Hand-over after the visit to the city's property department. They guard parks, depots and open car parks at night, and disinfect the same places. They want an outdoor security patrol robot with a camera mast and a disinfectant sprayer, bought by open tender. Plan on 300 a year.

**Route.** Paved paths at 0.8 m/s or more, loose thresholds of 25 mm, and ramps of 1 in 8 with a full tank. It must stand on a ramp with the power off, yet be pushed away by hand if it stops in a gateway. It has to turn round in an aisle 1 m wide.

**Size.** On patrol at most 750 mm long and 700 mm wide. Never over 1.25 m high, whatever the mast does. The dry mass should be 30 kg, and two people lift it into a van.

**Watching.** A visible and a thermal camera, at least 0.85 m up on patrol. They must look to both sides, and come forward over the nose to inspect things lying close in front.

**Spraying.** 6 litres of liquid, misted to both sides for at least 45 minutes a fill. The city uses hypochlorite and peroxide. The liquid circuit must hold 5 bar.

**Supply.** 24 V battery, 4 hours at an average of 100 W. The battery is changed on site with the robot on its wheels.

**Weather and safety.** It works in rain. The tender asks for an emergency stop to ISO 13850, at least 0.6 m above the ground, which must also stop the spraying.

**Upkeep.** The city's own workshop must be able to change circuit boards, spraying gear and drive units with hand tools.

**Our side.** We have machining, sheet work, welding, wiring and a test yard. Regular suppliers do castings, forgings, mouldings, pressings, extrusions, gears, springs, rubber, printed parts, circuit boards and coatings.

---

**What the route asks of the drive**

My tally of parts comes to about 34.4 kg dry, so I work with 40.4 kg, or 396 N, with a full tank. A ramp of 1 in 8 asks only 396 x 0.124 = 49 N. Turning in a 1 m aisle is harder.

Steered wheels lose there. With a 294 mm wheelbase and 30° of lock, the inner rear wheel runs 509 mm from the turning centre. The outer one, 464 mm further out, then needs a circle of about 2 m. So the two sides run at different speeds and the robot turns on the spot. The farthest point from its middle is the bumper's tip, at 394 mm, which gives a circle of 0.79 m.

**Eight small wheels on four rockers**

Four wheels on a rigid hull would be simpler. But a 25 mm threshold under one wheel then tilts the hull by 25 / 464, or 3.1°, and the cameras swing with it. A pair of wheels on a rocking bogie lifts its pivot by half as much and halves the tilt.

I take eight wheels of 120 x 50 mm, with 139 mm between the axles of a bogie. A 25 mm step asks 10.4° of swing. Polyurethane buffers end it at 15°. The pivot lies 55 mm high, so driving thrust cannot lift a wheel below a grip of 69.5 / 55 = 1.26. Four pivots on a stiff hull still leave one bogie light on twisted ground. That stays open: the hull's rocking must be worked out before release, and if it is too much, one end's two pivots need a common rocking beam.

**One motor for two wheels**

Between the hull's lower flank and the tyre there are 117 mm, too few for a 133 mm motor lying across. It stands upright over the corner axle, inboard of the wheel, under a moulded housing. Bevel gears of 16 and 24 teeth turn the corner axle, and a chain takes the inner axle along.

The bought gearmotor gives 2.8 N m at 235 rpm. After the bevel gears that is 4 N m with losses, at 157 rpm. Four bogies push with 4 x 4 / 0.06 = 267 N. Scrubbing round at a grip of 0.8 asks 0.8 x 396 x 0.147 = 47 N m; the drive gives 267 x 0.232 = 62 N m. If the inner wheel takes all the peak torque, the chain pulls 6 / 0.0163 = 370 N, about a tenth of what breaks it.

For strength I put half the robot on one bogie at 3 g, 594 N.
- The 20 mm stainless pivot, 112 mm inboard of the wheels, sees 67 N m and 85 MPa. It is bored from its inner end, but stays solid in the outer bush, where it bends most.
- If one wheel takes all of that, its 12 mm axle sees 594 x 28 mm = 17 N m and 98 MPa. The drive axle's keyway at the gear takes 15 N m and about 120 MPa. Stainless 303 yields from 190 MPa, but fatigue at that notch is still to be worked out.

Cases and plates are milled from 6061, because bearing seats, pilot and pivot bore must agree. An 8 mm cross plate under the floor joins each left and right pivot, so their moments largely cancel there and not in the 3 mm floor.

**A hull that opens from the side**

At 300 a year, large mouldings would tie up big tools, so the body is laser-cut and folded 5052 sheet. A 3 mm tray is narrow between the bogies and widens above them. Two 2 mm walls carry the deck. Only nose, stop pedestal, motor housings and head shells are moulded, in ASA with 1 to 1.5° of draft. The mast's joint covers and the head's bezel are printed in PA12.

Each circuit board stands face-on behind a side window, and comes out through it. Covers and battery hatch squeeze soft foam from 6 to 4 mm against standoffs, so tightening cannot overdo it. The battery lies low on a drawer that slides out backward.

**A mast that folds**

A telescopic pole gives height, but cannot bring the cameras over the nose. Two links with a servo at each joint do both. Stretched out level, the mast loads its foot with about 2.7 N m, an estimate still to be tested. The servo is rated at 5 N m, and its spring brake holds 5 N m without power. Pan is limited to ±150°, so the cable needs no slip ring.

The moving harness lies outside, is tied to each link with a loop at each joint, and plugs into the column and the three servos above the foot.

**Liquid kept away from electrics**

Pressurising the canister would save the pump, but 5 bar on its 220 x 272 mm side is nearly 30 kN. A diaphragm pump with a cut-out at 5 bar sits in the upper housing instead, behind a sealed bulkhead, in a room that drains.

Two barrels point backward and outward, 42° off the line of travel, so the robot leaves its mist behind it. Each nozzle passes 50 mL a minute. Wetted parts with a named material are polyethylene, polypropylene, PVC, 316 stainless and FKM.

**Stopping, standing and being pushed**

A stop button on the upper housing, 493 mm high, would sit too low. A pedestal lifts its panel to 595 mm, and the button's head starts 20 mm above that. With the panel at 585 mm, 5 mm of tyre wear would use up the margin over 600 mm. The button opens two relays in series, which cut all drives and the pump.

Each motor has a 0.2 N m spring brake. Through 17:1 and 1.5:1 that is 5.1 N m a bogie, or 340 N at the tyres of all four. A held button beside the stop lifts the brakes for pushing.

**Building and mending it**

Nuts and standoffs are pressed into the sheets first. Tray, end plates and walls go together, then pivots, bogies and bumper. Electronics follow, then deck, pump and upper housing, and last mast, head, barrels and side covers. Motor leads hang in free loops that take the bogies' swing. A bogie comes off with its lead once its plugs and one circlip are undone. With the canister off and four screws out, the rear panel draws off and opens the way to the pump.

**Check against the brief**

- 300 a year: not shown. Only small parts need moulds, but milling 1,200 bogie cases and as many plates must be reckoned against our machine hours.
- Speed: met, 157 rpm on 120 mm wheels is just under 1 m/s.
- Thresholds: 35 mm of clearance and enough swing; climbing is to be tested.
- Ramps: met, 267 N to climb and 340 N to hold, against 49 N.
- Pushing by hand: the button frees the brakes while the battery has charge, but the force isn't known; the gearmotors' drag when turned backward must be had from their maker. A flat battery leaves the brakes on until a charged one is slid in, so the robot ends its work at 23 V and keeps an hour's charge for the button.
- Turning: met, 0.79 m.
- Size: met. 651 mm long, about 595 mm over the nozzles at their widest, 1,053 mm high on patrol and about 1,110 mm with the mast upright.
- Dry mass: missed, about 34 kg against 30. Eight wheels and four geared bogies are the price of the steadier ride. Two people lift it by bumper and rear handle. Nothing cheap sheds 4.4 kg, so before release the city must say whether 36 kg will do, which leaves 1.6 kg for errors in my tally.
- Cameras: met. The lenses are 955 and 977 mm up, pan 150° each way and reach beyond the nose. The controller bars some joint combinations, or the head meets housing, tank or stop button. When the mast leans back, twice the foot's angle plus the elbow's, counted from the patrol pose, stays at -80° or more. The aerial's tip, 182 mm from the tilt axis, then comes down to 837 - 182 = 655 mm at worst, over a button 634 mm high; at -100° it could strike the button.
- Spraying: met, 6,000 / 100 = 60 minutes, to both sides. The barrels are aimed by hand.
- 5 bar: to be tested with water.
- Disinfectants: the wetted plastics suit them, but the pump's diaphragm and the seals of valve and push-in fittings still need a material. Hypochlorite standing in the stainless lances may pit them; that, and drift on the anodised aluminium outside, are to be tested. If they suffer, the lances must be PVC and that aluminium painted.
- Supply: 24 x 20 = 480 Wh gives 4.8 hours at 100 W, or 4.5 after 24 x 1.2 = 29 Wh for lifting the brakes; the average draw is to be tested.
- Battery change on its wheels: met; the pack's top, at 182 mm, clears the opening's edge at 186 mm.
- Rain: to be tested.
- Emergency stop: height met, as the button's head starts at 615 mm: 615 - 600 leaves 15 mm for tyre wear, and the tread is 8 mm deep. It stops the pump. Conformity to ISO 13850 is to be tested.
- Upkeep with hand tools: met for boards and pump. The front motors' plugs lie low, partly under the electronics rack, so changing a front drive unit is to be tested; if no hand reaches them, they must move ahead of the rack. Rear units are to be tried too.

design.py (build123d, millimetres) builds the pieces and their assembly, and ends with product, the parts list, where each made piece names the folder of its shop programs. Its other words: bodies: what moves as one, the first standing still; joins: how the copies of a body hold; joints: a tree, each at 0 in the pose drawn; stops: copies that meet at the end of a range; couples: gears, screws, belts and cables; rolls: how it runs on the floor; order: each copy with the way it comes from, and how far; show: about six seconds of the product at work; along: threaded on before the wire is fixed; carries: the load of its use; yearly: how many are made in a year; spec: the ratings, loads, sizes and flows of such a product; drives: what moves each axis; tools: tool points with their payload; harnesses: wires and cables with their ends, holds and runs, cut to length. Part 1 of 5:

FILE: design.py
"""Eight-wheeled security patrol robot with a folding camera mast and two spray barrels. Front is -y."""
import math
from contextlib import contextmanager

from build123d import *


SIDES = (1, -1)
UP, DOWN, FRONT, BACK, LEFT = (0, 0, 1), (0, 0, -1), (0, -1, 0), (0, 1, 0), (1, 0, 0)
ON_BASE = (Align.CENTER, Align.CENTER, Align.MIN)
SKIN, THIN, THICK, HEAVY = 1, 2, 3, 6  # the four sheets; bent to an inner radius of their thickness, unless one is named
CLEAR = {3: 3.4, 4: 4.5, 5: 5.5, 6: 6.6}  # clearance holes
SUNK_HEAD = (7.5, 4.5)  # counterbore for an M4 cap screw
PITCH = {3: 0.5, 4: 0.7, 5: 0.8, 6: 1, 8: 1.25}
CLINCH = {3: (4.2, 6.3, 1.5), 4: (5.4, 7.9, 2), 5: (6.4, 8.7, 2), 6: (8.7, 11, 4)}  # hole, body, height
STANDOFF = {3: (4.2, 8), 4: (7.1, 6), 6: (8.7, 6)}  # hole, and length from the sheet's far face
PANEL_NUTS = {8: (0.75, 10, 2), 10: (1, 14, 3), 12: (1, 17, 4), 16: (1, 19, 2.5), 18: (1, 24, 4), 22: (1.5, 27, 3)}  # pitch, across flats, height
GROMMET_HOLE, DUCT_HOLE, LEAD_HOLE = 20, 35, 12
AXLE_BEARING, PINION_BEARINGS = (12, 28, 8), ((15, 24, 5), (12, 21, 5))  # 6001, 6802 and 6801
PAN_BEARING, IDLER_BEARING = (25, 37, 7), (8, 16, 5)  # 6805 and 688
SEAT_PLAY, JOURNAL_GRIP = 0.02, 0.01  # H7 and k6, for bearings of C3 clearance: only the ring that turns is tight
AXLE_SEAT, PAN_SEAT, *PINION_SEATS = [size[1] + SEAT_PLAY for size in (AXLE_BEARING, PAN_BEARING, *PINION_BEARINGS)]
AXLE_JOURNAL, PAN_JOURNAL, *PINION_JOURNALS = [size[0] + JOURNAL_GRIP for size in (AXLE_BEARING, PAN_BEARING, *PINION_BEARINGS)]
IDLER_SEAT, IDLER_JOURNAL = IDLER_BEARING[1] - 0.01, IDLER_BEARING[0] - 0.02  # K7, and a slip fit that spares the servo
SEAL = (12, 22, 7)  # DIN 3760 lip seal
PORT_D, PORT_PITCH, PORT_DEPTH, PORT_STUB = 13.16, 1.337, 11.5, 7  # G1/4

# Running gear; an _X size is a distance from the middle plane
WHEEL_D, WHEEL_W, WHEEL_X, RIM_D = 120, 50, 232, 84
BOGIE_Y, AXLE_SPAN = 147, 139
PIVOT_Z, BOGIE_SWING = 55, 15  # so low that both wheels stay down up to a grip of 1.26
AXLE_RISE = WHEEL_D / 2 - PIVOT_Z
AXLES = [(s * AXLE_SPAN / 2, 0) for s in SIDES]
PLATE_X, PLATE_T, PLATE_PILOT = 135, 8, 2
PLATE_POCKET, PLATE_POCKET_AT = (34, 16, 7), 30
CASE_X = PLATE_X + PLATE_T
CASE_L, CASE_H, CASE_W, CASE_CORNER = 191, 49, 61, 7
ROOM_R, ROOM_W, BOSS_D, BOSS_H, RING_RELIEF = 21, 57, 36, 12, (22, 8.6)
CASE_THREAD, AXLE_THREAD, POST_THREAD = 9.5, 10.5, 11.5
CASE_SCREWS = [(a * 89, b * 18.5) for a in SIDES for b in SIDES]
MOTOR_X, PAD_L, PAD_H, PAD_RAMP, HUMP_L, PINION_HOLE = 178, 52, 28, 14, 12, 32  # the pad's height is over the axle
FLANGE_W, FLANGE_T, FLANGE_PILOT, FLANGE_STEP, FLANGE_SCREWS = 50, 13, 46, 5, 40
MOTOR_D, MOTOR_L, MOTOR_PILOT, MOTOR_PCD, MOTOR_SHAFT, MOTOR_FLAT = 42, 133, 20, 35, 8, 3
MOTOR_BOOT, LEAD_EXIT = (13, 20.2, 63), (13.5, 34)  # the lead runs down a corner of the housing
HOUSING_H, HOUSING_STEP, HOUSING_WALL, HOUSING_DRAFT = 150, 92, 2, 1
BEVEL_MODULE, BEVEL_FACE, PINION_TEETH, GEAR_TEETH = 1.5, 6.5, 16, 24
GEAR_FACES, GEAR_BACK = (10, 14.5), 22  # from the apex
PINION_FACES, PINION_BEARINGS_AT = (13.5, 20), (PAD_H - FLANGE_STEP, 33)  # from the apex
CHAIN_PITCH, CHAIN_LINKS, ROLLER_D, CHAIN_WIDTHS, LINK_H = 6.35, 60, 3.3, (3.1, 6.4), 6  # ISO 606 04C-1
SPROCKET_TEETH, SPROCKET_L, SPROCKET_X = 16, 13, CASE_X + PLATE_PILOT
SPROCKET_R, CHAIN_X = CHAIN_PITCH / 2 / math.sin(math.pi / SPROCKET_TEETH), SPROCKET_X + SPROCKET_L / 2
RUN_LINKS, SHOE_LINKS = (CHAIN_LINKS - SPROCKET_TEETH) // 2, 4
RUN_SLACK, SLOPE_L = RUN_LINKS * CHAIN_PITCH - AXLE_SPAN, (RUN_LINKS - SHOE_LINKS) / 2 * CHAIN_PITCH
CHAIN_LAG, CHAIN_DIP = math.degrees(RUN_SLACK / SPROCKET_R), math.sqrt(SLOPE_L ** 2 - (SLOPE_L - RUN_SLACK) ** 2)
SHOE, SHOE_SOCKET, ADJUSTER_L = (40, 10, 12), (5.1, 5), 30  # the screw takes up 1.5 % of wear
SHOE_SOLE = SPROCKET_R - CHAIN_DIP + LINK_H / 2
AXLE_D, AXLE_X, AXLE_L, COLLAR_D, END_PLAY = 12, 137.5, 106.5, 15, 0.2
KEY_W, KEY_SEAT, KEY_TOP = 4, 3.5, 7.8  # DIN 6885 key; floor and roof of its ways, from the axis
KEYS = {"sprocket": (CHAIN_X, 10), "gear": (194, 10), "wheel": (231, 20)}  # place and length
PIVOT_D, PIVOT_X, PIVOT_BORE, PIVOT_FLANGE, PIVOT_SPIGOT, PIVOT_PCD, CIRCLIP_X = 20, 57, (14, 50), (40, 5), 4, 32, 60
PIVOT_L = PLATE_X + PIVOT_SPIGOT - PIVOT_X
BOGIE_BUSH = (23, 16.5, 30, 1.5)  # outside, length, flange and its thickness
HUB_X, HUB_W, HUB_FOOT, HUB_HOLES_X, HUB_HOLES_APART = (64, 126.5), 31, (55, 8), (72, 118), 43
DOUBLER_T, DOUBLER = 8, [(52, 24), (72, 33), (98, 36), (115, 53), (128.5, 53)]  # a quarter of its outline
STOP_POST, STOP_HEAD, STOP_REACH = (20, 4), (16, 2), 45
BUFFER = (14, 24, 10)  # bore, outside, length
STOP_L = STOP_POST[1] + BUFFER[2] + STOP_HEAD[1]

# Hull
HULL_Y, FLOOR_Z, DECK_Z = 212, 82, 340
DOUBLER_Z = FLOOR_Z - DOUBLER_T
KEEL_X, WAIST_X, KNEE_Z, WAIST_Z, TRAY_TOP = 90, 123, 160, 228, 246
WALL_X, WALL_FOOT, WALL_FLANGE = WAIST_X + THIN, 232, (360, 22)  # the walls lap the tray and carry it up to the deck
WINDOWS_Y, WINDOW_Z, WINDOW_R = ((-182, -45), (-15, 182)), (TRAY_TOP, 322), 6
MULLION_Y, WINDOW_MIDDLE = (WINDOWS_Y[0][1] + WINDOWS_Y[1][0]) / 2, sum(WINDOW_Z) / 2
END_TAB, END_TAB_Y, TAB_SCREWS_APART, LAP_SCREWS_APART = (44, 28), 197, 28, 16
FOAM_W, FOAM_T, FOAM_GAP = 8, 6, STANDOFF[6][1] - THIN  # the side and hatch gaskets; the standoffs let each cover squeeze its foam by a third
COVER_X = WALL_X + FOAM_GAP
DECK_X = COVER_X + THIN
SIDE_Z, SIGN_Z = (236, 336), (260, 334)
COVER_SCREWS_Y, COVER_SCREW_Z = (-195, MULLION_Y, 195), 250
SIGN_SCREW_Z = 318
STRIP = [(58, 138), (74, 138), (99, 176), (99, 335), (58, 335)]
STRIP_HOLES = [(78, 318), (67, 171), (85, 171), (67, 226)]
GUARD_Z, GUARD_X, GUARD_REACH = 186, (58, 143), 30
NOSE_W, NOSE_D, NOSE_R, NOSE_Z, NOSE_SLOT, NOSE_DRAFT, SHELL = 92, 42, 24, (120, 314), (286, 306), 1.5, 2.5
SCANNER, SCANNER_Z = (36, 34, 20), 266  # its base
GLAZING_T, GLAZING_Z = 1.5, (279, 310)
FRONT_SONARS_Z, SONAR_D, SONAR_L = (160, 225), 18, 22
BUMPER_D, BUMPER_WALL, BUMPER_Y, BUMPER_Z = 25, 1.5, -326, 110
BUMPER_MIDDLE, BUMPER_END, BUMPER_SWEEP, BUMPER_R = 250, 80, 15, 125
BRACKET_X, BRACKET_H = 96, 42  # the brackets bear on the ends of the tray's walls
HOOD_Z, HOOD_TOP_X, HOOD_FOOT_X, HOOD_FOOT = 493, 80, 102, 22
HOOD_FRONT = [(-146, DECK_Z), (-141, 402), (-110, HOOD_Z)]
HOOD_REAR = [(170, DECK_Z), (153, 405), (97, HOOD_Z)]
FRONT_FOOT, REAR_FOOT = (-164, 83.5), (187, 66)  # where each panel's foot ends in y, and is cut away in x
TRIM, TRIM_AT, TYPE_PLATE, TYPE_PLATE_AT = (286, 10), (6, 401), (126, 18), (-28, 382)
SHELF_W, SHELF_Y, SHELF_Z = 96, (-202, -147), 415
DEPTH_CAMERA, DEPTH_CAMERA_Y = (165, 35, 30), -166
LAMP, LAMP_AT, LAMP_H, LAMP_TOE = (54, 36, 44), (108, -195), 45, 25
TANK, TANK_Y = (220, 124, 272), 236
SUCTION_Z, SPOUT_Y, SPOUT_L, COUPLING_L = 370, 205, 4, 22
CRADLE_Y, CRADLE_WALL, GUSSET_H = 172, 50, 76
HANDLE, HANDLE_Y = (132, 20, 40), 276  # its holes apart, width and height
PUMP_AT, PUMP_PORT, PUMP_FEET = (-10, 128), 32, [(x, y) for x in (-85, -25) for y in (-36, 36)]
BULKHEAD_Y, BULKHEAD_FOOT = (-10, 67.5), 20  # at the deck and under the hood's top
EDGE_SEAL = (3, 0.7, 7, 1.5)  # the gap that its back closes, its squeeze, its grip on the sheet, and its wall
HOSE_D, CLIP_T, CLIP_W, CLIP_REACH = 10, 1.2, 10, 13
VALVE_L, COIL_L, FITTING_L, BRANCH_L, STRAINER_RIM = 30, 34, 24, 26, 1

# Electrics
BATTERY, PAD_T = (126, 186, 95), 8
HATCH_W, HATCH_Z, HATCH_WAY = 170, (74, 196), (136, 186)  # the way: width and top
HATCH_Y, DRAWER_TONGUE = HULL_Y + FOAM_GAP, 56
HATCH_R, WAY_R, GASKET_HOLE = 8, 4, STANDOFF[4][0] + 0.4  # corners of the hatch and its way; the gasket's holes round the standoffs
POST, POSTS = (12, THIN + BATTERY[2] + PAD_T), [(a * 72, b * 85) for a in SIDES for b in SIDES]
RACK_W, RACK_Y, RACK_Z = 184, (-158, 98), FLOOR_Z + THICK + POST[1] + THIN
RACK_LIP, RACK_TIES_Y = 20, (-150, -55, 5, 90)
RACK_WINDOWS = [((-46, 46), (-132, -60)), ((-58, 58), (50, 82)), ((-80, -50), (-52, 42)), ((50, 80), (-52, 42))]
DRIVER, DRIVER_FEET = (60, 76, 42), [(-38, -32), (38, 32)]
COMPUTER, COMPUTER_Y, COMPUTER_BASE, COMPUTER_FEET = (100, 80, 44), -98, 5, [(a * 57, b * 34) for a in SIDES for b in SIDES]
BOARD, BOARD_X, BOARD_Y = (190, 72, 1.6), 66, sum(WINDOWS_Y[1]) / 2  # each stands face-on in a rear window, and comes out through it
CARRIER_X, CARRIER_FOOT, CARRIER_BAR = BOARD_X - STANDOFF[3][1], 24, 12
BOARD_HOLES = [(a * 89, b * 31) for a in (-1, 0, 1) for b in SIDES]
BOARD_LINK = ("VSPRAY", "VAUX", "GND", "RELAY1_LOW", "RELAY2_LOW", "PRECHARGE_LOW", "BRAKE_LOW", "STOP1_SENSE", "STOP2_SENSE", "MID_SENSE", "DRIVE_SENSE",
              "BRAKE_SENSE", "PLUG_SENSE", "GND", "VLOGIC", "+12V")
SERVO_FEEDS = {"foot": (3, "AWG24", 1), "elbow": (2, "AWG24", 0.6), "pan": (2, "AWG26", 0.3), "tilt": (2, "AWG26", 0.3)}  # fuse, wire, amps
MAST_PINS = ("VFOOT", "VELBOW", "VPAN", "VTILT", "+12V", "BUS_A", "BUS_A", *["GND"] * 5, "BUS_B", "BUS_B")  # each pair lies across the two rows
FULL_VOLTS, MAIN_FUSE_AT = 29.4, (70, 4.5)
SOCKET_NOSE, RELEASE_L = 11.5, 30  # the GX16 socket's thread; the release button's depth
PEDESTAL_X, PEDESTAL_W, PEDESTAL_RIM, PEDESTAL_DRAFT = -14, 48, 66, 1
PEDESTAL_Y, PEDESTAL_Z = (37, 87, 129), (HOOD_Z + HEAVY, 528, 593)  # front, heel and back; foot, knee and top
PEDESTAL_SPIGOT, STOP_Y, RELEASE_Y = (20, 15.5, 52), 100, 55  # the spigot's outside, bore and place

# Mast
COLUMN_Y, COLUMN_W, COLUMN_WALL, COLUMN_L = -45, 60, 3, 138
FOOT_W, FOOT_L, FOOT_SCREWS = 104, 130, 85
COLLAR_W, COLLAR_T, SPIGOT_W, SPIGOT_L, SEAT_WALL = 64, 8, 53.6, 16, (38, 10, 34)
ROUTER, ROUTER_Y = (60, 38, 138), 9
MAST_SERVO = dict(thick=34, wide=38, head=14, tail=45, rows=(18, 38), across=10, brake=(26, 16))  # the brake sits on the motor's shaft
HEAD_SERVO = dict(thick=29, wide=30, head=14, tail=34, rows=(8, 28), across=8)
HORN_D, HORN_T, HORN_PCD, HORN_INNER_PCD, IDLER_T = 28, 6, 22, 14, 5.5
LOWER_L, LOWER_LEAN, ELBOW_BEND, LOBE_R = 112, 26, 50, 20
LINK_X, YOKE_X = MAST_SERVO["wide"] / 2 + HORN_T, HEAD_SERVO["wide"] / 2 + HORN_T  # inner faces
PAN_AHEAD, PAN_RISE, TILT_RISE = 39, 85, 34
PAN_Y, PAN_ROOF, PAN_H, PAN_SERVO_Z, PAN_SHOULDER = (-23, 2, 38), 20, 49, -35.5, 33  # front, start of the legs, back
PAN_SCREWS = [(-12, -10), (29, -10), (18, -36)]
SPINDLE_L, SPINDLE_COLLAR, SPINDLE_PILOT = 14.5, (28.5, 1), 6
PAN_FINGER = (14, 24)  # width and reach; it meets a screw head 6 degrees past each end of the range
LOWER_TIE, UPPER_TIE = (4, 38), (-20, 31)
WEB_START, KNUCKLE_R, KNUCKLE_W = 29, 32, 46  # at any angle, the links' edges pass the round covers by 2 to 3, too close for a finger
ELBOW_GROOVES, ELBOW_COVER_GRIP = (66, 78, 90, 102), 4  # between its ribs, in degrees from the link
SERVO_SOCKET_L, SERVO_PLUG_AT, STRAIGHT_PLUG_L = 8, 2.5, 32
ROUND_PLUGS = {8: (10, 12.5, 22, 5.5), 12: (15, 19, 32, 7)}  # angled, IEC 61076-2: nut, height of the cable, reach and thread length
ROUND_SOCKETS = {8: (12, 1, 8, 15, 10), 12: (16, 1.5, 10, 20, 13)}  # thread, pitch, nose, flange and tail

# Head, from the tilt axis
HEAD_W, HEAD_R, HEAD_SPLIT, BEZEL_T = 86, 20, 72, 6
HEAD_ROWS = [(-72, 16, 99), (16, 16, 99), (82, 28, 96)]  # y, bottom, top
HEAD_LEAN, HEAD_GRIP, BEACON_HOLE, AERIAL_HOLE = math.tan(math.radians(1)), 3, 12.5, 8.5
VISIBLE_AT, THERMAL_AT, CARRIER_Y = (-15, 67), (15, 45), -40
VISIBLE, THERMAL, LENS_D, WINDOW_D = (32, 46, 36), (26, 28, 26), 18, 20
BEACON_AT, AERIAL_AT, MICROPHONE_AT = (58, 53), (22, 82), (-16, -62)
HEAD_WAY, HEAD_WAY_D = (-29, 4), 12

# Spray barrels, from the trunnion
BARREL_D, BARREL_WALL, BARREL_Z, BARREL_SPLAY, BARREL_SWING = 80, 1.5, (-72, 108), 42, 24
BREECH_D, CAP_L, CAP_SPIGOT, MUZZLE_D = 86, 25, 12, 44
LANCE_D, LANCE_BORE, LANCE_Z, LANCE_THREAD, LANCE_ROOT = 10, 6, (-88, 202), 8, 31
LANCE_NOSE, LANCE_RING, PORT_CORE = (8.6, 8), (8, 2), 11.8  # an O-ring on the lance's nose keeps its thread dry
TRUNNION_D, TRUNNION_L, TRUNNION_THREAD = 20, 86, 15
BUSH_D, BUSH_BORE, BUSH_FLANGE, CLAMP_BUSH_L, PIVOT_BUSH_L = 12, 8.2, 2, HEAVY - 0.6, HEAVY + 0.5
FORK_W, FORK_H, FORK_BEND, FORK_AT = 36, 58, 9, (86, 27)  # its place is along the wing from the bend, and in y
WING_RISE, BEAM_Y, WING_FRONT = 12, (35, 89), 16


def at(point, z=UP, x=None):
    """A place whose z axis points along z."""
    return Plane(point, x_dir=x, z_dir=z).location


def about(size, middle=0):
    return middle - size / 2, middle + size / 2


def ring(pcd, count=4, start=45):
    return [Pos(Vector(pcd / 2, 0).rotate(Axis.Z, start + k * 360 / count)) for k in range(count)]


def square(pitch):
    return [Pos(a * pitch / 2, b * pitch / 2) for a in SIDES for b in SIDES]


def behind(places, depth):
    """The same places, seen from the far side of a wall."""
    return [place * Pos(0, 0, -depth) * Rot(180, 0, 0) for place in places]


def lifted(places, height):
    return [place * Pos(0, 0, height) for place in places]


def within(frame, places):
    return [frame * place for place in places]


def on_wall(side, y, z):
    return at((side * WALL_X, y, z), (side, 0, 0))


def on_cheek(side, y, z):
    """A place on the outside of the hood's leaning cheek."""
    return at((side * (HOOD_TOP_X + (HOOD_Z - z) * CHEEK_LEAN), y, z), (side, 0, CHEEK_LEAN), (0, side, 0))


def on_head(side, y, z):
    """A place on the drafted side of the head's lower shell."""
    return at((side * (HEAD_W / 2 - (HEAD_SPLIT - z) * HEAD_LEAN), y, z), (side, 0, -HEAD_LEAN), BACK)


def servo_holes(servo, side=1):
    """The four tapped holes in a servo's flank."""
    return [at((side * servo["thick"] / 2, -row, s * servo["across"]), (side, 0, 0)) for row in servo["rows"] for s in SIDES]


def wing(side):
    """The underside of the barrel beam's wing, at its bend."""
    return Pos(side * HOOD_TOP_X, 0, HOOD_Z) * Rot(0, -side * WING_RISE, 0)


def barrel_base(side):
    return wing(side) * Pos(side * FORK_AT[0], FORK_AT[1], HEAVY) * Rot(0, 0, -side * BARREL_SPLAY)


# Frames
CHEEK_LEAN = (HOOD_FOOT_X - HOOD_TOP_X) / (HOOD_Z - DECK_Z - THICK)
COLUMN = Pos(0, COLUMN_Y, HOOD_Z + HEAVY)
SEAT = COLUMN * Pos(0, 0, COLUMN_L)
SHOULDER = SEAT * Pos(0, 0, COLLAR_T + MAST_SERVO["tail"])
LOWER = SHOULDER * Rot(-LOWER_LEAN, 0, 0)
ELBOW = LOWER * Pos(0, 0, LOWER_L)
UPPER = ELBOW * Rot(LOWER_LEAN, 0, 0)
PAN = UPPER * Pos(0, -PAN_AHEAD, PAN_RISE)
HEAD = PAN * Pos(0, 0, TILT_RISE)
UPRIGHT_SERVO = Plane.YZ.location
PAN_SERVO = Pos(0, 0, PAN_SERVO_Z) * Rot(0, 0, 180)
TILT_SERVO = at((0, 0, 0), (1, 0, 0), DOWN)
PUMP = Pos(*PUMP_AT, DECK_Z) * Rot(0, 0, 90)
BULKHEAD = at((0, BULKHEAD_Y[0], DECK_Z), (0, DECK_Z + THICK - HOOD_Z, BULKHEAD_Y[1] - BULKHEAD_Y[0]), LEFT)  # on its wet face; y runs up it
BOARDS = {s: at((s * BOARD_X, BOARD_Y, WINDOW_MIDDLE), (s, 0, 0), BACK) for s in SIDES}

# Places of screws and panel parts: on the face under the head, z outward
PIVOTS = {(s, e): at((0, e * BOGIE_Y, PIVOT_Z), (s, 0, 0), (0, s, 0)) for s in SIDES for e in (-1, 1)}
PIVOT_SCREWS = ring(PIVOT_PCD, 2, 30) + ring(PIVOT_PCD, 2, -30)
STOP_AT = Vector(STOP_REACH, DOUBLER_Z - PIVOT_Z - BUFFER[1] / 2).rotate(Axis.Z, -BOGIE_SWING)
STOPS = [at((s * STOP_AT.X, STOP_AT.Y - AXLE_RISE, 0), DOWN) for s in SIDES]
HUB_SCREWS = [[at((s * HUB_HOLES_APART / 2, DOUBLER_Z - HUB_FOOT[1] - PIVOT_Z, x), FRONT) for s in SIDES] for x in HUB_HOLES_X]  # inner, outer
ADJUSTER, SHOE_TOP = at((0, PAD_H, CHAIN_X - CASE_X), BACK, LEFT), at((0, SHOE[1], 0), BACK, LEFT)
MOTOR_WAYS = {(s, e): at((s * (KEEL_X + WAIST_X) / 2, e * 180, (KNEE_Z + WAIST_Z) / 2), (s * (WAIST_Z - KNEE_Z), 0, KEEL_X - WAIST_X), BACK) for s, e in PIVOTS}
HOUSING_SCREWS = [at((s * (FLANGE_W / 2 + 0.2 + HOUSING_WALL), 0, FLANGE_T / 2), (s, 0, 0)) for s in SIDES]
LEAD_WAY = at((FLANGE_W / 2 + HOUSING_WALL - 0.3, *LEAD_EXIT), (1, 0, 0))
FLANGE_TAPS = [at((s * FLANGE_W / 2, 0, FLANGE_T / 2), (s, 0, 0)) for s in SIDES]
END_SCREWS = {e: [at((s * KEEL_X, e * 198, 141), (s, 0, 0)) for s in SIDES] for e in SIDES}
END_SCREWS[-1] += [at((s * 55, -198, FLOOR_Z), DOWN) for s in SIDES]
DECK_SCREWS = {e: [Pos(s * 75, e * 198, DECK_Z) for s in SIDES] for e in SIDES}
LAP_SCREWS = {s: [on_wall(s, y, (WALL_FOOT + TRAY_TOP) / 2) for post in (-END_TAB_Y, MULLION_Y, END_TAB_Y) for y in about(LAP_SCREWS_APART, post)] for s in SIDES}
TAB_SCREWS = {(s, e): [on_wall(s, y, z) for z in about(TAB_SCREWS_APART, WINDOW_MIDDLE)] for s in SIDES for e, y in ((-1, -END_TAB_Y), (0, MULLION_Y), (1, END_TAB_Y))}
COVER_POSTS = {(s, d): [on_wall(s, y, z) for y in COVER_SCREWS_Y] for s in SIDES for d, z in ((6, COVER_SCREW_Z), (4, SIGN_SCREW_Z))}
HATCH_POSTS = [at((s * 76, HATCH_Y, z), BACK) for s in SIDES for z in (98, 178)]
HATCH_SCREWS = lifted(HATCH_POSTS, THICK)
DRAWER_SCREWS = [at((s * 18, HATCH_Y + THICK, 100), BACK) for s in SIDES]
FLOOR_BOLTS = [pivot * screw * Pos(0, 0, -HUB_FOOT[1] - DOUBLER_T) for pivot in PIVOTS.values() for screw in HUB_SCREWS[0]]
POST_SCREWS = [at((x, y, FLOOR_Z), DOWN) for x, y in POSTS]
DRIVERS = [Pos(0, -BOGIE_Y, FLOOR_Z + THICK) * Rot(0, 0, 180), at((0, HULL_Y - THIN, 278), FRONT, LEFT)]  # floor and rear plate take their heat
DRIVER_SCREWS = [[place * at((x, y, -wall), DOWN) for x, y in DRIVER_FEET] for place, wall in zip(DRIVERS, (THICK, THIN))]
COMPUTER_SCREWS = [Pos(x, COMPUTER_Y + y, RACK_Z + COMPUTER_BASE) for x, y in COMPUTER_FEET]
BOARD_POSTS = {s: [board * Pos(hole) for hole in BOARD_HOLES] for s, board in BOARDS.items()}
STRIP_SCREWS = [[at((s * x, -HULL_Y, z), FRONT) for s in SIDES] for x, z in STRIP_HOLES]
NOSE_SCREWS = [at((s * 27, -HULL_Y, z), BACK) for s in SIDES for z in (135, 255)]
SCANNER_BACK = at((0, -HULL_Y, SCANNER_Z + SCANNER[2] / 2), BACK, (1, 0, 0))
SCANNER_SCREWS = ring(26, 2, 0)
NOSE_WAYS = [at((0, -HULL_Y + THIN, z), BACK) for z in FRONT_SONARS_Z]
BUMPER_SCREWS = [at((s * 72, -HULL_Y, BUMPER_Z + b * 10), FRONT) for s in SIDES for b in SIDES]
FRONT_SONARS = [at((0, -HULL_Y - NOSE_D, z), FRONT) for z in FRONT_SONARS_Z]
REAR_SONARS = [at((s * 60, HULL_Y, 235), BACK) for s in SIDES]
REAR_WAY, BREATHER = [at((x, HULL_Y, 318), BACK, LEFT) for x in (98, -70)]  # under the cradle's roof
HOOD_SCREWS, WALL_SCREWS = [[Pos(s * 112.5, y, z) for y in ys for s in SIDES] for ys, z in (((-95, -5, 85), DECK_Z + THICK), ((-150, 150), DECK_Z))]  # into the walls' flanges
COLUMN_SCREWS = within(COLUMN, square(FOOT_SCREWS))
BEAM_SCREWS, PANEL_SCREWS = [[Pos(s * 55, y, HOOD_Z + HEAVY) for s in SIDES] for y in (45, 79)]
FORK_SCREWS = [Pos(a * 19, b * 9, HEAVY) for a in SIDES for b in SIDES]
STOP_BUTTON, RELEASE_BUTTON = [Pos(PEDESTAL_X, y, PEDESTAL_Z[2] + THIN) * Rot(0, 0, 90) for y in (STOP_Y, RELEASE_Y)]  # open to the sky between the barrels
PEDESTAL_WAY = Pos(PEDESTAL_X, PEDESTAL_SPIGOT[2], PEDESTAL_Z[0])
PEDESTAL_TAPS = [Pos(x, y, PEDESTAL_Z[0]) for x in about(29, PEDESTAL_X) for y in (46, 79)]
STOP_PANEL_SCREWS = [Pos(x, y, PEDESTAL_Z[2]) for x in about(PEDESTAL_W + 6, PEDESTAL_X) for y in (PEDESTAL_Y[0] + 12, PEDESTAL_Y[2] - 12)]
MAIN_SWITCH, CHARGE_SOCKET = [on_cheek(-1, y, 372) for y in (-68, -30)]
CHARGE_PINS = ring(7.6, 3, 0)
HOSE_WAY, SUCTION_WAY = on_cheek(-1, 78, 428), on_cheek(-1, PUMP_AT[1], SUCTION_Z)  # both behind the bulkhead
HOSE_CLIP = on_cheek(-1, -62, 428) * Rot(0, 0, 90)
CLIP_SCREWS = [HOSE_CLIP * Pos(CLIP_REACH, 0)]
BULKHEAD_SCREWS = [Pos(x, BULKHEAD_Y[0] - BULKHEAD_FOOT + 8, DECK_Z + SKIN) for x in (-60, 0, 60)]
BULKHEAD_WAY = BULKHEAD * Pos(55, 50, SKIN)
HANDLE_SCREWS = [Pos(x, HANDLE_Y, DECK_Z + THICK) for x in about(HANDLE[0])]
CHEEK_SCREW = on_cheek(1, -42, 462)  # closes a threaded point for accessories
EAR_SCREWS = [Pos(s * 90.5, -156, DECK_Z + THIN) for s in SIDES]
SHELF_SCREWS = [Pos(s * 59, -172, DECK_Z + THIN) for s in SIDES]
DEPTH_SCREWS = [Pos(s * 25, DEPTH_CAMERA_Y, SHELF_Z) for s in SIDES]
SPEAKER, SPEAKER_HOLES = at((-SHELF_W / 2, -172, 380), (-1, 0, 0), FRONT), square(33)
DECK_WAYS = [Pos(25, -60, DECK_Z), Pos(0, -167, DECK_Z), Pos(-45, -105, DECK_Z)]  # all ahead of the bulkhead
LAMPS = [Pos(s * LAMP_AT[0], LAMP_AT[1], DECK_Z) * Rot(0, 0, s * LAMP_TOE) for s in SIDES]
CRADLE_SCREWS = [Pos(s * 56, 179, DECK_Z + THICK + THIN) for s in SIDES]  # they also hold the foot of the hood's rear panel
TANK_SCREWS = [at((s * 60, TANK_Y + TANK[1] / 2 + THICK, 375), BACK) for s in SIDES]
TANK_PLACE = Pos(0, TANK_Y, DECK_Z + 2 * THICK)
TANK_SPOUT = at((-TANK[0] / 2 - SPOUT_L, SPOUT_Y - TANK_Y, SUCTION_Z - TANK_PLACE.position.Z), (-1, 0, 0), FRONT)
ELBOW_MOUTH = at((24, 0, 10), LEFT)
TANK_INSERTS = [TANK_PLACE.inverse() * place * Pos(0, 0, -THICK) for place in TANK_SCREWS]
PUMP_PORTS = [at((0, s * PUMP_PORT, SUCTION_Z - DECK_Z), (0, s, 0), (-s, 0, 0)) for s in SIDES]
VALVE_MOUTH = Rot(0, 0, 130) * at((BRANCH_L, 0, VALVE_L / 2), (1, 0, 0))
BRANCHES = [Rot(0, 0, turn) * at((BRANCH_L, 0, z), (1, 0, 0)) for z, turn in ((10, 15), (27, 55))]
MARKERS = [at((s * DECK_X, 252, 320), (s, 0, 0)) for s in SIDES]
SEAT_SCREWS = [at((s * COLUMN_W / 2, b * 18, -SPIGOT_L / 2), (s, 0, 0)) for s in SIDES for b in SIDES]
SEAT_TAPS = lifted(SEAT_SCREWS, (SPIGOT_W - COLUMN_W) / 2)
KNUCKLE_TAPS = [at((s * SEAT_WALL[0] / 2, -(MAST_SERVO["thick"] + SEAT_WALL[1]) / 2, COLLAR_T + SEAT_WALL[2] / 2), (s, 0, 0)) for s in SIDES]
PAN_TAPS = [at((s * LINK_X, y, z), (s, 0, 0)) for s in SIDES for y, z in PAN_SCREWS]
PAN_STOP_SCREW = Pos(0, PAN_FINGER[1])
HEAD_SCREWS = [at((s * 37, y, HEAD_SPLIT), DOWN) for s in SIDES for y in (-26, 30)]
TILT_SCREWS = within(TILT_SERVO, servo_holes(HEAD_SERVO, -1))
BEZEL_SCREWS = [on_head(s, HEAD_ROWS[0][0] + 6, 50) for s in SIDES]
CAMERA_SCREWS = [at((s * 9.5, -THIN, s * 9.5), FRONT) for s in SIDES]
CAMERAS = [Pos(x, CARRIER_Y, z) for x, z in (VISIBLE_AT, THERMAL_AT)]
BEACON = on_head(1, *BEACON_AT)
AERIAL = at((AERIAL_AT[0], HEAD_ROWS[-1][0] - (AERIAL_AT[1] - HEAD_SPLIT) * HEAD_LEAN, AERIAL_AT[1]), (0, 1, HEAD_LEAN), (-1, 0, 0))
MICROPHONE = at((*MICROPHONE_AT, HEAD_ROWS[0][1]), DOWN)
RACK_TIES = {(s, y): at((s * RACK_W / 2, y, RACK_Z + RACK_LIP - 7), (s, 0, 0), BACK) for s in SIDES for y in RACK_TIES_Y}
COLUMN_SOCKETS = {size: at((-COLUMN_W / 2, y, z), (-1, 0, 0), UP) for size, y, z in ((12, -6, 22), (8, 17, 30))}  # for the servos and the camera
TIE_MOUNTS = {  # by the piece that carries them; x lies across the bundle
    "Front plate-1": {name: at((x, THIN - HULL_Y, z), BACK, across) for name, x, z, across in
                      (("front drive", -45, 190, UP), ("low sonar", 45, 190, UP), ("speaker", 28, 280, LEFT), ("depth", 52, 280, LEFT))},
    "Rear plate-1": {"far sonar": at((-10, HULL_Y - THIN, 218), FRONT, UP)},
    "Hood-1": {name: on_cheek(-1, y, z) * at((0, 0, -THICK), DOWN, across) for name, y, z, across in (("stop", -45, 450, BACK), ("switch", -85, 410, BACK))},
    "Electronics rack-1": {name: at((x, y, RACK_Z), UP, BACK) for name, x, y in (("link", 0, 26), ("right supply", -40, -4), ("left supply", 40, -4))},
    "Deck-1": {name: at((x, y, DECK_Z - THICK), DOWN, across) for name, x, y, across in
               (("left lamp", 91, -135, LEFT), ("right lamp", -45, -145, BACK), ("left lamp drop", 91, -62, LEFT), ("right lamp drop", 72, -92, LEFT),
                ("mast", 70, -38, LEFT), ("sprayer", 91, 14, LEFT), ("network", -12, -72, BACK), ("router", -8, -94, BACK),
                ("stop front", -70, -45, LEFT), ("stop rear", -70, 70, LEFT), ("switch front", -91, -45, LEFT), ("switch rear", -91, 90, LEFT))},
    "Tank cradle-1": {("marker", s): at((s * 60, 252, DECK_Z), DOWN, BACK) for s in SIDES},
    "Column-1": {"column": COLUMN * at((-COLUMN_W / 2, 0, 100), (-1, 0, 0), BACK)}}
CAP_SCREWS = [Rot(0, 0, turn) * at((BARREL_D / 2, 0, 0), (1, 0, 0)) for turn in (90, 210, 330)]
CAP_TAPS = lifted(within(Pos(0, 0, -CAP_SPIGOT / 2), CAP_SCREWS), -BARREL_WALL)
TUBE_SCREWS = [Pos(0, 0, z + s * CAP_SPIGOT / 2) * place for z, s in zip(BARREL_Z, SIDES) for place in CAP_SCREWS]

# Sockets of bought units, each a plug and the place of its mouth
PLUGS = {"JST XH 2": (7.3, 5.7, 5), "JST XH 3": (9.8, 5.7, 5), "JST PH 2": (5.8, 4.5, 4.5), "JST PHD 2x4": (9.8, 5, 4.5), "JST SH 2": (3, 2.8, 2.5),
         "JST GH 2": (3.8, 4.2, 3), "JST GH 4": (6.2, 4.2, 3), "JST GH 5": (7.5, 4.2, 3), "Micro-Fit 2x2": (6.9, 6.9, 6), "XT60": (15.5, 8.2, 2), "XT90": (21, 10, 2),
         "Superseal 2": (14, 13, 2), "RJ45": (13.5, 13, 2), "USB-A": (16, 8, 2), "U.FL": (3, 3, 0.8)}  # width, height, depth; XT, Superseal, RJ45 and USB as mouths only
BATTERY_SOCKET = ("XT90", at((-40, BATTERY[1] / 2, 55), BACK, LEFT))
DRIVER_SOCKETS = {"power": ("XT60", Pos(0, 30, DRIVER[2])), "enable": ("JST PH 2", Pos(0, 14, DRIVER[2])),
                  **{("bus", s): ("JST XH 3", Pos(s * 19, 30, DRIVER[2])) for s in SIDES},
                  **{(name, s): (plug, at((s * DRIVER[0] / 2, y, 32), (s, 0, 0), BACK)) for s in SIDES
                     for name, plug, y in (("phases", "Micro-Fit 2x2", -10), ("sensors", "JST PHD 2x4", 14))}}
COMPUTER_SOCKETS = {**{name: (plug, at((s * COMPUTER[0] / 2, y, 28), (s, 0, 0), BACK)) for name, plug, s, y in  # these face the front windows
                       (("speaker", "JST PH 2", 1, -31), ("depth", "USB-A", 1, -13), ("bus", "JST XH 3", 1, 20), ("power", "JST XH 2", -1, 31), ("mast", "RJ45", -1, -12), ("router", "RJ45", -1, 12))},
                    "scanner": ("JST GH 4", at((25, -COMPUTER[1] / 2, 28), FRONT, (1, 0, 0)))}
PUMP_SOCKET, VALVE_SOCKET = [("Superseal 2", at(*mouth, UP)) for mouth in (((-50, -38, 33), FRONT), ((-26, 0, VALVE_L + COIL_L / 2), (-1, 0, 0)))]
CAMERA_SOCKETS = {name: (plug, at((x, VISIBLE[1], z), BACK, (1, 0, 0))) for name, plug, x, z in
                  (("power", "JST PH 2", -8, -11), ("network", "JST GH 4", -8, 0), ("aerial", "U.FL", -8, 11),
                   ("microphone", "JST SH 2", 8, -11), ("thermal", "JST GH 5", 8, 0), ("alarm", "JST GH 2", 8, 11))}
THERMAL_SOCKET = ("JST GH 5", at((2, THERMAL[1], 4), BACK, (1, 0, 0)))
SCANNER_SOCKET, SONAR_SOCKET = ("JST GH 4", Pos()), ("JST GH 4", at((0, 0, -SONAR_L), DOWN, (1, 0, 0)))


def servo_socket(servo):
    """The foot of its M8 socket."""
    return at((0, -servo["tail"], 0), FRONT, LEFT)


# Features that several pieces share; each works on the part being built

def drill(places, d, depth=8, above=5):
    with Locations(*[place * Pos(0, 0, -depth) for place in places]):
        Cylinder(d / 2, depth + above, align=ON_BASE, mode=Mode.SUBTRACT)


def tap(places, d, depth):
    """Blind threads, with the core hole running on for the tap's lead."""
    core, end = d - PITCH[d], depth + 2 * PITCH[d]
    for place in places:
        revolve(outline([(0, 0), (d / 2, 0), (d / 2, -depth), (core / 2, -depth), (core / 2, -end), (0, -end - 0.3 * core)], Plane(place * Rot(90, 0, 0))), place.z_axis, mode=Mode.SUBTRACT)


def disc(d, z0, z1, place=Pos(), mode=Mode.ADD):
    with Locations(place * Pos(0, 0, z0)):
        Cylinder(d / 2, z1 - z0, align=ON_BASE, mode=mode)


def block(x, y, z, mode=Mode.ADD):
    with Locations((sum(x) / 2, sum(y) / 2, sum(z) / 2)):
        Box(abs(x[1] - x[0]), abs(y[1] - y[0]), abs(z[1] - z[0]), mode=mode)


def outline(points, plane=Plane.XY, radius=0):
    turning = sum(a[0] * b[1] - a[1] * b[0] for a, b in zip(points, [*points[1:], points[0]]))
    with BuildSketch(plane) as sketch:
        Polygon(*(points if turning > 0 else points[::-1]), align=None)
        if radius:
            fillet(sketch.vertices(), radius)
    return sketch.sketch


def panel(u, v, plane=Plane.XY, radius=0):
    return outline([(u[0], v[0]), (u[1], v[0]), (u[1], v[1]), (u[0], v[1])], plane, radius)


def both_halves(points):
    return [(-x, y) for x, y in points[::-1]] + points


def turned(profile):
    """Revolves (diameter, z) points about z."""
    revolve(outline([(d / 2, z) for d, z in profile], Plane.XZ), Axis.Z)


def folded(points, t, plane, radius=None):
    """The section of a folded sheet that lies to the left of a line through points."""
    line, radius = [Vector(p) for p in points], radius or t
    ways = [(b - a).normalized() for a, b in zip(line, line[1:])]
    lefts = [way.rotate(Axis.Z, 90) for way in (ways[0], *ways, ways[-1])]
    other = [p + (a + b) * t / (1 + a.dot(b)) for p, a, b in zip(line, lefts, lefts[1:])]
    with BuildSketch(plane) as section:
        Polygon(*line, *other[::-1], align=None)
        for k in range(1, len(line) - 1):
            outer, inner = (line[k], other[k]) if ways[k - 1].cross(ways[k]).Z > 0 else (other[k], line[k])
            fillet(section.vertices().sort_by_distance(inner)[0], radius)
            fillet(section.vertices().sort_by_distance(outer)[0], radius + t)
    return section.sketch


def flange(corner, out, up, width, height, t, relief=True):
    """A square edge flange. corner: the middle of its outer corner line; out: off the sheet's edge; up: along its leg."""
    plane = Plane(corner, x_dir=out, z_dir=Vector(out).cross(Vector(up)))
    notch = t if relief else 0
    extrude(panel((-2 * t - notch, 2 * t), (0, t), plane), width / 2 + notch, both=True, mode=Mode.SUBTRACT)
    extrude(folded([(-4 * t, 0), (0, 0), (0, height)], t, plane), width / 2, both=True)


def hexagon(flats, z0, z1, mode=Mode.ADD):
    with BuildSketch(Plane.XY.offset(z0)) as sketch:
        RegularPolygon(flats / 2, 6, major_radius=False)
    extrude(sketch.sketch, z1 - z0, mode=mode)


def slot(length, width, place):
    with BuildSketch(Plane(place)) as sketch:
        SlotOverall(length, width)
    return sketch.sketch


def keyed_bore(z0, z1):
    disc(AXLE_D + 0.02, z0, z1, mode=Mode.SUBTRACT)
    block((0, KEY_TOP), about(KEY_W), (z0, z1), Mode.SUBTRACT)


def cut_sockets(*sockets):
    for plug, mouth in sockets:
        width, height, depth = PLUGS[plug]
        with Locations(mouth):
            Box(width + 0.4, height + 0.4, 2 * depth + 0.4, mode=Mode.SUBTRACT)


def tie_bridge(y, z):
    """Two slots along x, for a cable tie."""
    for s in SIDES:
        extrude(slot(7, 2.5, at((0, y + s * 3.5, z), (1, 0, 0), UP)), 40, both=True, mode=Mode.SUBTRACT)


# Running gear

def case_outline(hand=1):
    pad_start, top = (AXLE_SPAN - PAD_L) / 2, CASE_H / 2
    with BuildSketch() as sketch:
        RectangleRounded(CASE_L, CASE_H, CASE_CORNER)
        with Locations((hand * AXLE_SPAN / 2, PAD_H / 2)):
            Rectangle(PAD_L, PAD_H)
        add(outline([(hand * pad_start, PAD_H), (hand * pad_start, top), (hand * (pad_start - PAD_RAMP), top)]))
        add(outline(both_halves([(HUMP_L / 2, PAD_H), (HUMP_L / 2 + PAD_RAMP, top)])))  # carries the chain's adjuster
        for toe in (hand * (pad_start - PAD_RAMP), *about(HUMP_L + 2 * PAD_RAMP)):
            fillet(sketch.vertices().sort_by_distance((toe, top))[0], 15)
    return sketch.sketch


def gear_room(play=0, z=0):
    return slot(AXLE_SPAN + 2 * ROOM_R - play, 2 * ROOM_R - play, Pos(0, 0, z))


def motor_pad(hand=1):
    return at((hand * AXLE_SPAN / 2, PAD_H, MOTOR_X - CASE_X), (0, 1, 0), (-hand, 0, 0))


def make_bogie_case_a():
    seat_floor, top = ROOM_W + AXLE_BEARING[2], CASE_W + BOSS_H
    with BuildPart() as case:
        extrude(case_outline(), CASE_W)
        for axle in AXLES:
            disc(BOSS_D, CASE_W, top, Pos(axle))
        extrude(gear_room(), ROOM_W, mode=Mode.SUBTRACT)
        for axle in AXLES:
            disc(AXLE_SEAT, ROOM_W, seat_floor, Pos(axle), Mode.SUBTRACT)
            disc(SEAL[1], seat_floor, top, Pos(axle), Mode.SUBTRACT)
        chamfer(case.edges().group_by(Axis.Z)[-1], 0.5)
        drill([motor_pad()], PINION_HOLE, PAD_H)
        drill([motor_pad()], FLANGE_PILOT, FLANGE_STEP + 0.5)
        tap(within(motor_pad(), square(FLANGE_SCREWS)), 4, CASE_THREAD)
        tap([at((x, y, 0), DOWN) for x, y in CASE_SCREWS], 4, CASE_THREAD)
        drill([ADJUSTER], 5)
    return case.part


def make_bogie_case_b():
    with BuildPart() as case:
        add(make_bogie_case_a())
        mirror(about=Plane.YZ, mode=Mode.REPLACE)
    return case.part


def plate_outline():
    return panel(about(CASE_L), about(CASE_H), radius=CASE_CORNER)


def plate_pockets():
    return [slot(*PLATE_POCKET[:2], Pos(s * PLATE_POCKET_AT, 0, PLATE_T + PLATE_PILOT) * Rot(0, 0, 90)) for s in SIDES]


def make_bogie_plate():
    top = PLATE_T + PLATE_PILOT
    seats, pivot = [Pos(x, y, top) for x, y in AXLES], Pos(0, -AXLE_RISE, top)
    with BuildPart() as plate:
        extrude(plate_outline(), PLATE_T)
        extrude(gear_room(0.06, PLATE_T), PLATE_PILOT)  # sets the case's seats in line with these
        drill(seats, AXLE_SEAT, AXLE_BEARING[2] + END_PLAY)
        chamfer(plate.edges().group_by(Axis.Z)[-1], 0.5)
        drill(seats, *RING_RELIEF)
        for pocket in plate_pockets():
            extrude(pocket, -PLATE_POCKET[2], mode=Mode.SUBTRACT)
        drill([pivot], PIVOT_D, top)
        with Locations(*within(pivot, PIVOT_SCREWS)):
            CounterBoreHole(CLEAR[4] / 2, SUNK_HEAD[0] / 2, SUNK_HEAD[1])
        drill([Pos(x, y, PLATE_T) for x, y in CASE_SCREWS], CLEAR[4])
        drill(STOPS, 6, top)
    return plate.part


def pinion_seats():
    """Bore and depth of each, from the flange's lower end."""
    return [(seat, z + size[2] - PINION_BEARINGS_AT[0] + float_by) for seat, z, size, float_by in zip(PINION_SEATS, PINION_BEARINGS_AT, PINION_BEARINGS, (0, END_PLAY))]


def make_motor_flange():
    with BuildPart() as plate:
        extrude(panel(about(FLANGE_W), about(FLANGE_W), radius=4), FLANGE_T)
        disc(FLANGE_PILOT - 0.04, -FLANGE_STEP, 0)
        disc(MOTOR_PILOT, -FLANGE_STEP, FLANGE_T, mode=Mode.SUBTRACT)
        for seat in pinion_seats():
            drill(behind([Pos()], FLANGE_STEP), *seat)
        chamfer(plate.edges().group_by(Axis.Z)[0], 0.4)
        with Locations(*behind(ring(MOTOR_PCD), FLANGE_STEP)):
            CounterBoreHole(CLEAR[4] / 2, SUNK_HEAD[0] / 2, SUNK_HEAD[1])
        drill(within(Pos(0, 0, FLANGE_T), square(FLANGE_SCREWS)), CLEAR[4], FLANGE_T)
        tap(FLANGE_TAPS, 3, 7)
    return plate.part


def housing_body(wall):
    """The motor housing's room, or with its wall the outside: two drafted steps."""
    lean = 2 * math.tan(math.radians(HOUSING_DRAFT))
    lower, upper, ledge, top = FLANGE_W + 0.4, MOTOR_D + 1, HOUSING_STEP + wall, HOUSING_H - HOUSING_WALL + wall
    rows = [(0, lower), (ledge, lower - lean * ledge), (ledge + 0.5, upper), (top, upper - lean * (top - ledge - 0.5))]
    with BuildPart() as body:
        loft([panel(about(w + 2 * wall), about(w + 2 * wall), Plane.XY.offset(z), 3 + wall) for z, w in rows], ruled=True)
        fillet(body.edges().group_by(Axis.Z)[-1], 1 + wall)
    return body.part


def make_motor_housing():
    with BuildPart() as housing:
        add(housing_body(HOUSING_WALL))
        add(housing_body(0), mode=Mode.SUBTRACT)
        drill(HOUSING_SCREWS, CLEAR[3])
        drill([LEAD_WAY], LEAD_HOLE, 4)
    return housing.part


def axle_profile(driven):
    start = SPROCKET_X + SPROCKET_L - AXLE_X
    end = MOTOR_X + (GEAR_FACES[0] if driven else GEAR_BACK) - AXLE_X
    d = AXLE_JOURNAL
    return [(d - 1, 0), (d, 0.5), (d, start), (COLLAR_D, start), (COLLAR_D, end), (d, end), (d, AXLE_L - 2.5), (d - 1.8, AXLE_L)]  # the last slope leads the seal on


def axle_keys(driven):
    return [(x - AXLE_X, length) for name, (x, length) in KEYS.items() if driven or name != "gear"]


def make_axle(driven):
    with BuildPart() as axle:
        turned([(0, 0), *axle_profile(driven), (0, AXLE_L)])
        for z, length in axle_keys(driven):
            extrude(slot(length, KEY_W, at((KEY_SEAT, 0, z), (1, 0, 0), UP)), KEY_W, mode=Mode.SUBTRACT)
        tap([Pos(0, 0, AXLE_L)], 5, AXLE_THREAD)  # M5 leaves a wall under the keyway
    return axle.part


def make_drive_axle():
    return make_axle(True)


def make_trailing_axle():
    return make_axle(False)

def pivot_profile():
    d, thrust, face = PIVOT_D - 0.04, HUB_X[1] + BOGIE_BUSH[3] - PIVOT_X, PLATE_X - PIVOT_X
    return [(d - 1, 0), (d, 1), (d, thrust), (27, thrust), (27, face - PIVOT_FLANGE[1]), (PIVOT_FLANGE[0], face - PIVOT_FLANGE[1]),
            (PIVOT_FLANGE[0], face), (d, face), (d, PIVOT_L - 0.5), (d - 1, PIVOT_L)]


def make_bogie_pivot():
    (bore, depth), groove = PIVOT_BORE, CIRCLIP_X - PIVOT_X
    with BuildPart() as pivot:  # solid where it bends most
        turned([(0, depth + 0.3 * bore), (bore, depth), (bore, 0), *pivot_profile(), (0, PIVOT_L)])
        revolve(panel((9.5, 11), (groove, groove + 1.3), Plane.XZ), Axis.Z, mode=Mode.SUBTRACT)  # DIN 471 groove, 19 x 1.3
        drill(lifted(PIVOT_SCREWS, PLATE_X - PIVOT_X), 4, PIVOT_FLANGE[1])
    return pivot.part


def hub_section():
    """The pivot housing's extrusion: a pillow block that hangs from its foot."""
    top, half, bevel = DOUBLER_Z - PIVOT_Z, HUB_W / 2, 9
    return both_halves([(half - bevel, -half), (half, bevel - half), (half, top - HUB_FOOT[1]), (HUB_FOOT[0] / 2, top - HUB_FOOT[1]), (HUB_FOOT[0] / 2, top)])


def make_pivot_housing():
    with BuildPart() as housing:
        extrude(outline(hub_section(), Plane.XY.offset(HUB_X[0])), HUB_X[1] - HUB_X[0])
        disc(BOGIE_BUSH[0], *HUB_X, mode=Mode.SUBTRACT)  # H7
        chamfer(housing.edges().filter_by(GeomType.CIRCLE), 0.5)
        drill(sum(HUB_SCREWS, []), CLEAR[6], HUB_FOOT[1])
    return housing.part


def post_profile(d, length):
    return [(d - 1, 0), (d, 0.5), (d, length - 0.5), (d - 1, length)]


def stop_profile():
    (d, neck), (head, lip) = STOP_POST, STOP_HEAD
    top = neck + BUFFER[2]
    return [(d, 0), (d, neck), (BUFFER[0], neck), (BUFFER[0], top), (head, top), (head, top + lip - 1), (head - 2, top + lip)]


def make_stop_post():
    with BuildPart() as post:
        turned([(CLEAR[6], 0), *stop_profile(), (CLEAR[6], STOP_L)])
    return post.part


def make_pivot_doubler():
    """Lies across under the floor: it joins the moments of two pivots, and its wings meet the buffers."""
    edge = both_halves(DOUBLER)
    with BuildPart() as plate:
        extrude(outline(edge + [(-x, -y) for x, y in edge], radius=4), DOUBLER_T)
        for x, hole in zip(HUB_HOLES_X, (CLEAR[6] + 0.4, CLINCH[6][0])):
            drill([Pos(s * x, y, DOUBLER_T) for s in SIDES for y in about(HUB_HOLES_APART)], hole, DOUBLER_T)
    return plate.part


def shoe_blank():
    length, height, width = SHOE
    with BuildPart() as shoe:
        extrude(outline(both_halves([(length / 2 - 8, 0), (length / 2, 3), (length / 2, height)]), radius=3), width / 2, both=True)
    return shoe.part


def make_chain_shoe():
    """The adjuster's tip stands in its socket, and the bogie plate keeps it from turning."""
    d, depth = SHOE_SOCKET
    with BuildPart() as shoe:
        add(shoe_blank())
        revolve(outline([(0, 0), (d / 2, 0), (d / 2, -depth), (0, -depth - 0.3 * d)], Plane(SHOE_TOP * Rot(90, 0, 0))), SHOE_TOP.z_axis, mode=Mode.SUBTRACT)
    return shoe.part


def make_rack_post():
    with BuildPart() as post:
        turned([(0, 0), *post_profile(*POST), (0, POST[1])])
        tap([Pos(0, 0, POST[1]), at((0, 0, 0), DOWN)], 5, POST_THREAD)
    return post.part


# Hull; its sheets share the origin on the floor under the robot's middle

def make_tray():
    section = both_halves([(KEEL_X, FLOOR_Z), (KEEL_X, KNEE_Z), (WAIST_X, WAIST_Z), (WAIST_X, TRAY_TOP)])
    with BuildPart() as tray:
        extrude(folded(section, THICK, Plane.XZ), HULL_Y, both=True)
        drill(FLOOR_BOLTS, CLINCH[6][0])
        drill(MOTOR_WAYS.values(), GROMMET_HOLE)
        drill(POST_SCREWS, CLEAR[5])
        drill(END_SCREWS[1] + END_SCREWS[-1], CLEAR[4] + 0.5)
        drill(DRIVER_SCREWS[0], CLEAR[4])
        drill(LAP_SCREWS[1] + LAP_SCREWS[-1], CLINCH[4][0])
        drill([at((s * 73, -s * 60, FLOOR_Z), DOWN) for s in SIDES], 4)  # drains
    return tray.part


def end_plate(end):
    y, inward = end * HULL_Y, (0, -end, 0)
    low, top, keel, waist = FLOOR_Z + THICK, DECK_Z - THICK, KEEL_X - THICK, WAIST_X - THICK
    edge = [(keel - 3, low + 0.5), (keel - 0.5, low + 3), (keel - 0.5, KNEE_Z + 1), (waist - 0.5, WAIST_Z + 1), (waist - 0.5, TRAY_TOP + 0.5),
            (WAIST_X - 0.5, TRAY_TOP + 0.5), (WAIST_X - 0.5, top - 0.5)]
    extrude(outline(both_halves(edge), Plane.XZ.offset(-y)), THIN, dir=inward)
    if end < 0:
        flange((0, y, low), DOWN, inward, 130, 24, THIN)
    flange((0, y, top), UP, inward, 170, 22, THIN)
    for s in SIDES:
        flange((s * keel, y, 141), (s, 0, 0), inward, 26, 24, THIN)
        flange((s * WAIST_X, y, WINDOW_MIDDLE), (s, 0, 0), inward, *END_TAB, THIN)
    drill(END_SCREWS[end] + DECK_SCREWS[end] + TAB_SCREWS[1, end] + TAB_SCREWS[-1, end], CLINCH[4][0])


def make_front_plate():
    with BuildPart() as plate:
        end_plate(-1)
        drill(sum(STRIP_SCREWS, []), CLINCH[4][0])
        drill(BUMPER_SCREWS, CLINCH[6][0], THIN)
        drill(NOSE_SCREWS, CLEAR[4] + 0.5)
        drill(NOSE_WAYS, GROMMET_HOLE)
        drill([SCANNER_BACK], 15)
        drill(within(SCANNER_BACK, SCANNER_SCREWS), CLEAR[3])
    return plate.part


def make_rear_plate():
    with BuildPart() as plate:
        end_plate(1)
        extrude(panel(about(HATCH_WAY[0]), (0, HATCH_WAY[1]), Plane.XZ.offset(-HULL_Y), WAY_R), THIN, mode=Mode.SUBTRACT)
        drill(HATCH_POSTS, STANDOFF[4][0])
        drill(DRIVER_SCREWS[1], CLEAR[4])
        drill(REAR_SONARS, SONAR_D + 0.3)
        drill([BREATHER], 12.3)
        drill([REAR_WAY], GROMMET_HOLE)
    return plate.part


def window(span, plane, rim=0):
    return panel((span[0] - rim, span[1] + rim), (WINDOW_Z[0] - rim, WINDOW_Z[1] + rim), plane, WINDOW_R + rim)


def make_left_wall():
    """The shear web between tray and deck, and the flat seat of the side gasket."""
    top, inside = DECK_Z - THICK, Plane.YZ.offset(WAIST_X)
    with BuildPart() as wall:
        extrude(panel(about(2 * HULL_Y), (WALL_FOOT, top - 0.5), inside), THIN)
        flange((WALL_X, 0, top), UP, (-1, 0, 0), *WALL_FLANGE, THIN)
        for span in WINDOWS_Y:
            extrude(window(span, inside), THIN, mode=Mode.SUBTRACT)
        drill(LAP_SCREWS[1] + TAB_SCREWS[1, -1] + TAB_SCREWS[1, 0] + TAB_SCREWS[1, 1], CLEAR[4] + 0.5)
        drill((HOOD_SCREWS + WALL_SCREWS)[::2], CLINCH[4][0], 10)
        for d in (4, 6):
            drill(COVER_POSTS[1, d], STANDOFF[d][0])
    return wall.part


def make_right_wall():
    with BuildPart() as wall:
        add(make_left_wall())
        mirror(about=Plane.YZ, mode=Mode.REPLACE)
    return wall.part


def make_deck():
    """The roof of the electrics: screws and studs fill its holes, the three ducts have raised collars, and its edges overhang the side covers."""
    with BuildPart() as deck:
        extrude(panel(about(2 * DECK_X), about(2 * HULL_Y), Plane.XY.offset(DECK_Z), 3), -THICK)
        drill(DECK_SCREWS[1] + DECK_SCREWS[-1] + HOOD_SCREWS + WALL_SCREWS, CLEAR[4] + 0.5)
        drill(BULKHEAD_SCREWS + SHELF_SCREWS + EAR_SCREWS + CRADLE_SCREWS + [PUMP * Pos(foot) for foot in PUMP_FEET], CLINCH[4][0])
        drill(DECK_WAYS, DUCT_HOLE)
        drill(LAMPS, 12.3)
    return deck.part


def make_side_gasket():
    """A closed ring of self-adhesive foam round each window, drawn before it is squeezed."""
    with BuildPart() as gasket:
        extrude(panel((WINDOWS_Y[0][1], WINDOWS_Y[1][0]), about(FOAM_W, WINDOW_MIDDLE)), FOAM_T)
        for span in WINDOWS_Y:
            extrude(window(span, Plane.XY, FOAM_W), FOAM_T)
            extrude(window(span, Plane.XY), FOAM_T, mode=Mode.SUBTRACT)
    return gasket.part


def make_side_plate():
    with BuildPart() as plate:
        extrude(panel(about(2 * HULL_Y), SIDE_Z, radius=3), THIN)
        drill([Pos(y, COVER_SCREW_Z) for y in COVER_SCREWS_Y], CLEAR[6] + 0.9)
        drill([Pos(y, SIGN_SCREW_Z) for y in COVER_SCREWS_Y], CLEAR[4] + 0.5)
    return plate.part


def make_sign():
    with BuildPart() as sign:
        extrude(panel(about(2 * HULL_Y), SIGN_Z, radius=10), SKIN)
        drill([Pos(y, SIGN_SCREW_Z) for y in COVER_SCREWS_Y], CLEAR[4] + 0.5)
    return sign.part


def make_corner_strip():
    with BuildPart() as strip:
        extrude(outline(STRIP, radius=3), THIN / 2, both=True)
        drill([Pos(p) for p in STRIP_HOLES], CLEAR[4])
    return strip.part


def make_left_guard():
    back, (inner, outer) = -HULL_Y - THIN, GUARD_X
    with BuildPart() as guard:
        edge = [(inner, back - 8), (outer, back - 8), (outer, back - 18), (outer - 30, back - GUARD_REACH), (inner, back - GUARD_REACH)]
        extrude(outline(edge, Plane.XY.offset(GUARD_Z)), -THICK)
        fillet(guard.edges().filter_by(Axis.Z).sort_by_distance((inner, back, GUARD_Z))[1:], 4)
        flange((inner + 20, back, GUARD_Z), BACK, DOWN, 40, 23, THICK, relief=False)
        drill([STRIP_SCREWS[1][0], STRIP_SCREWS[2][0]], CLEAR[4])
    return guard.part


def make_right_guard():
    with BuildPart() as guard:
        add(make_left_guard())
        mirror(about=Plane.YZ, mode=Mode.REPLACE)
    return guard.part
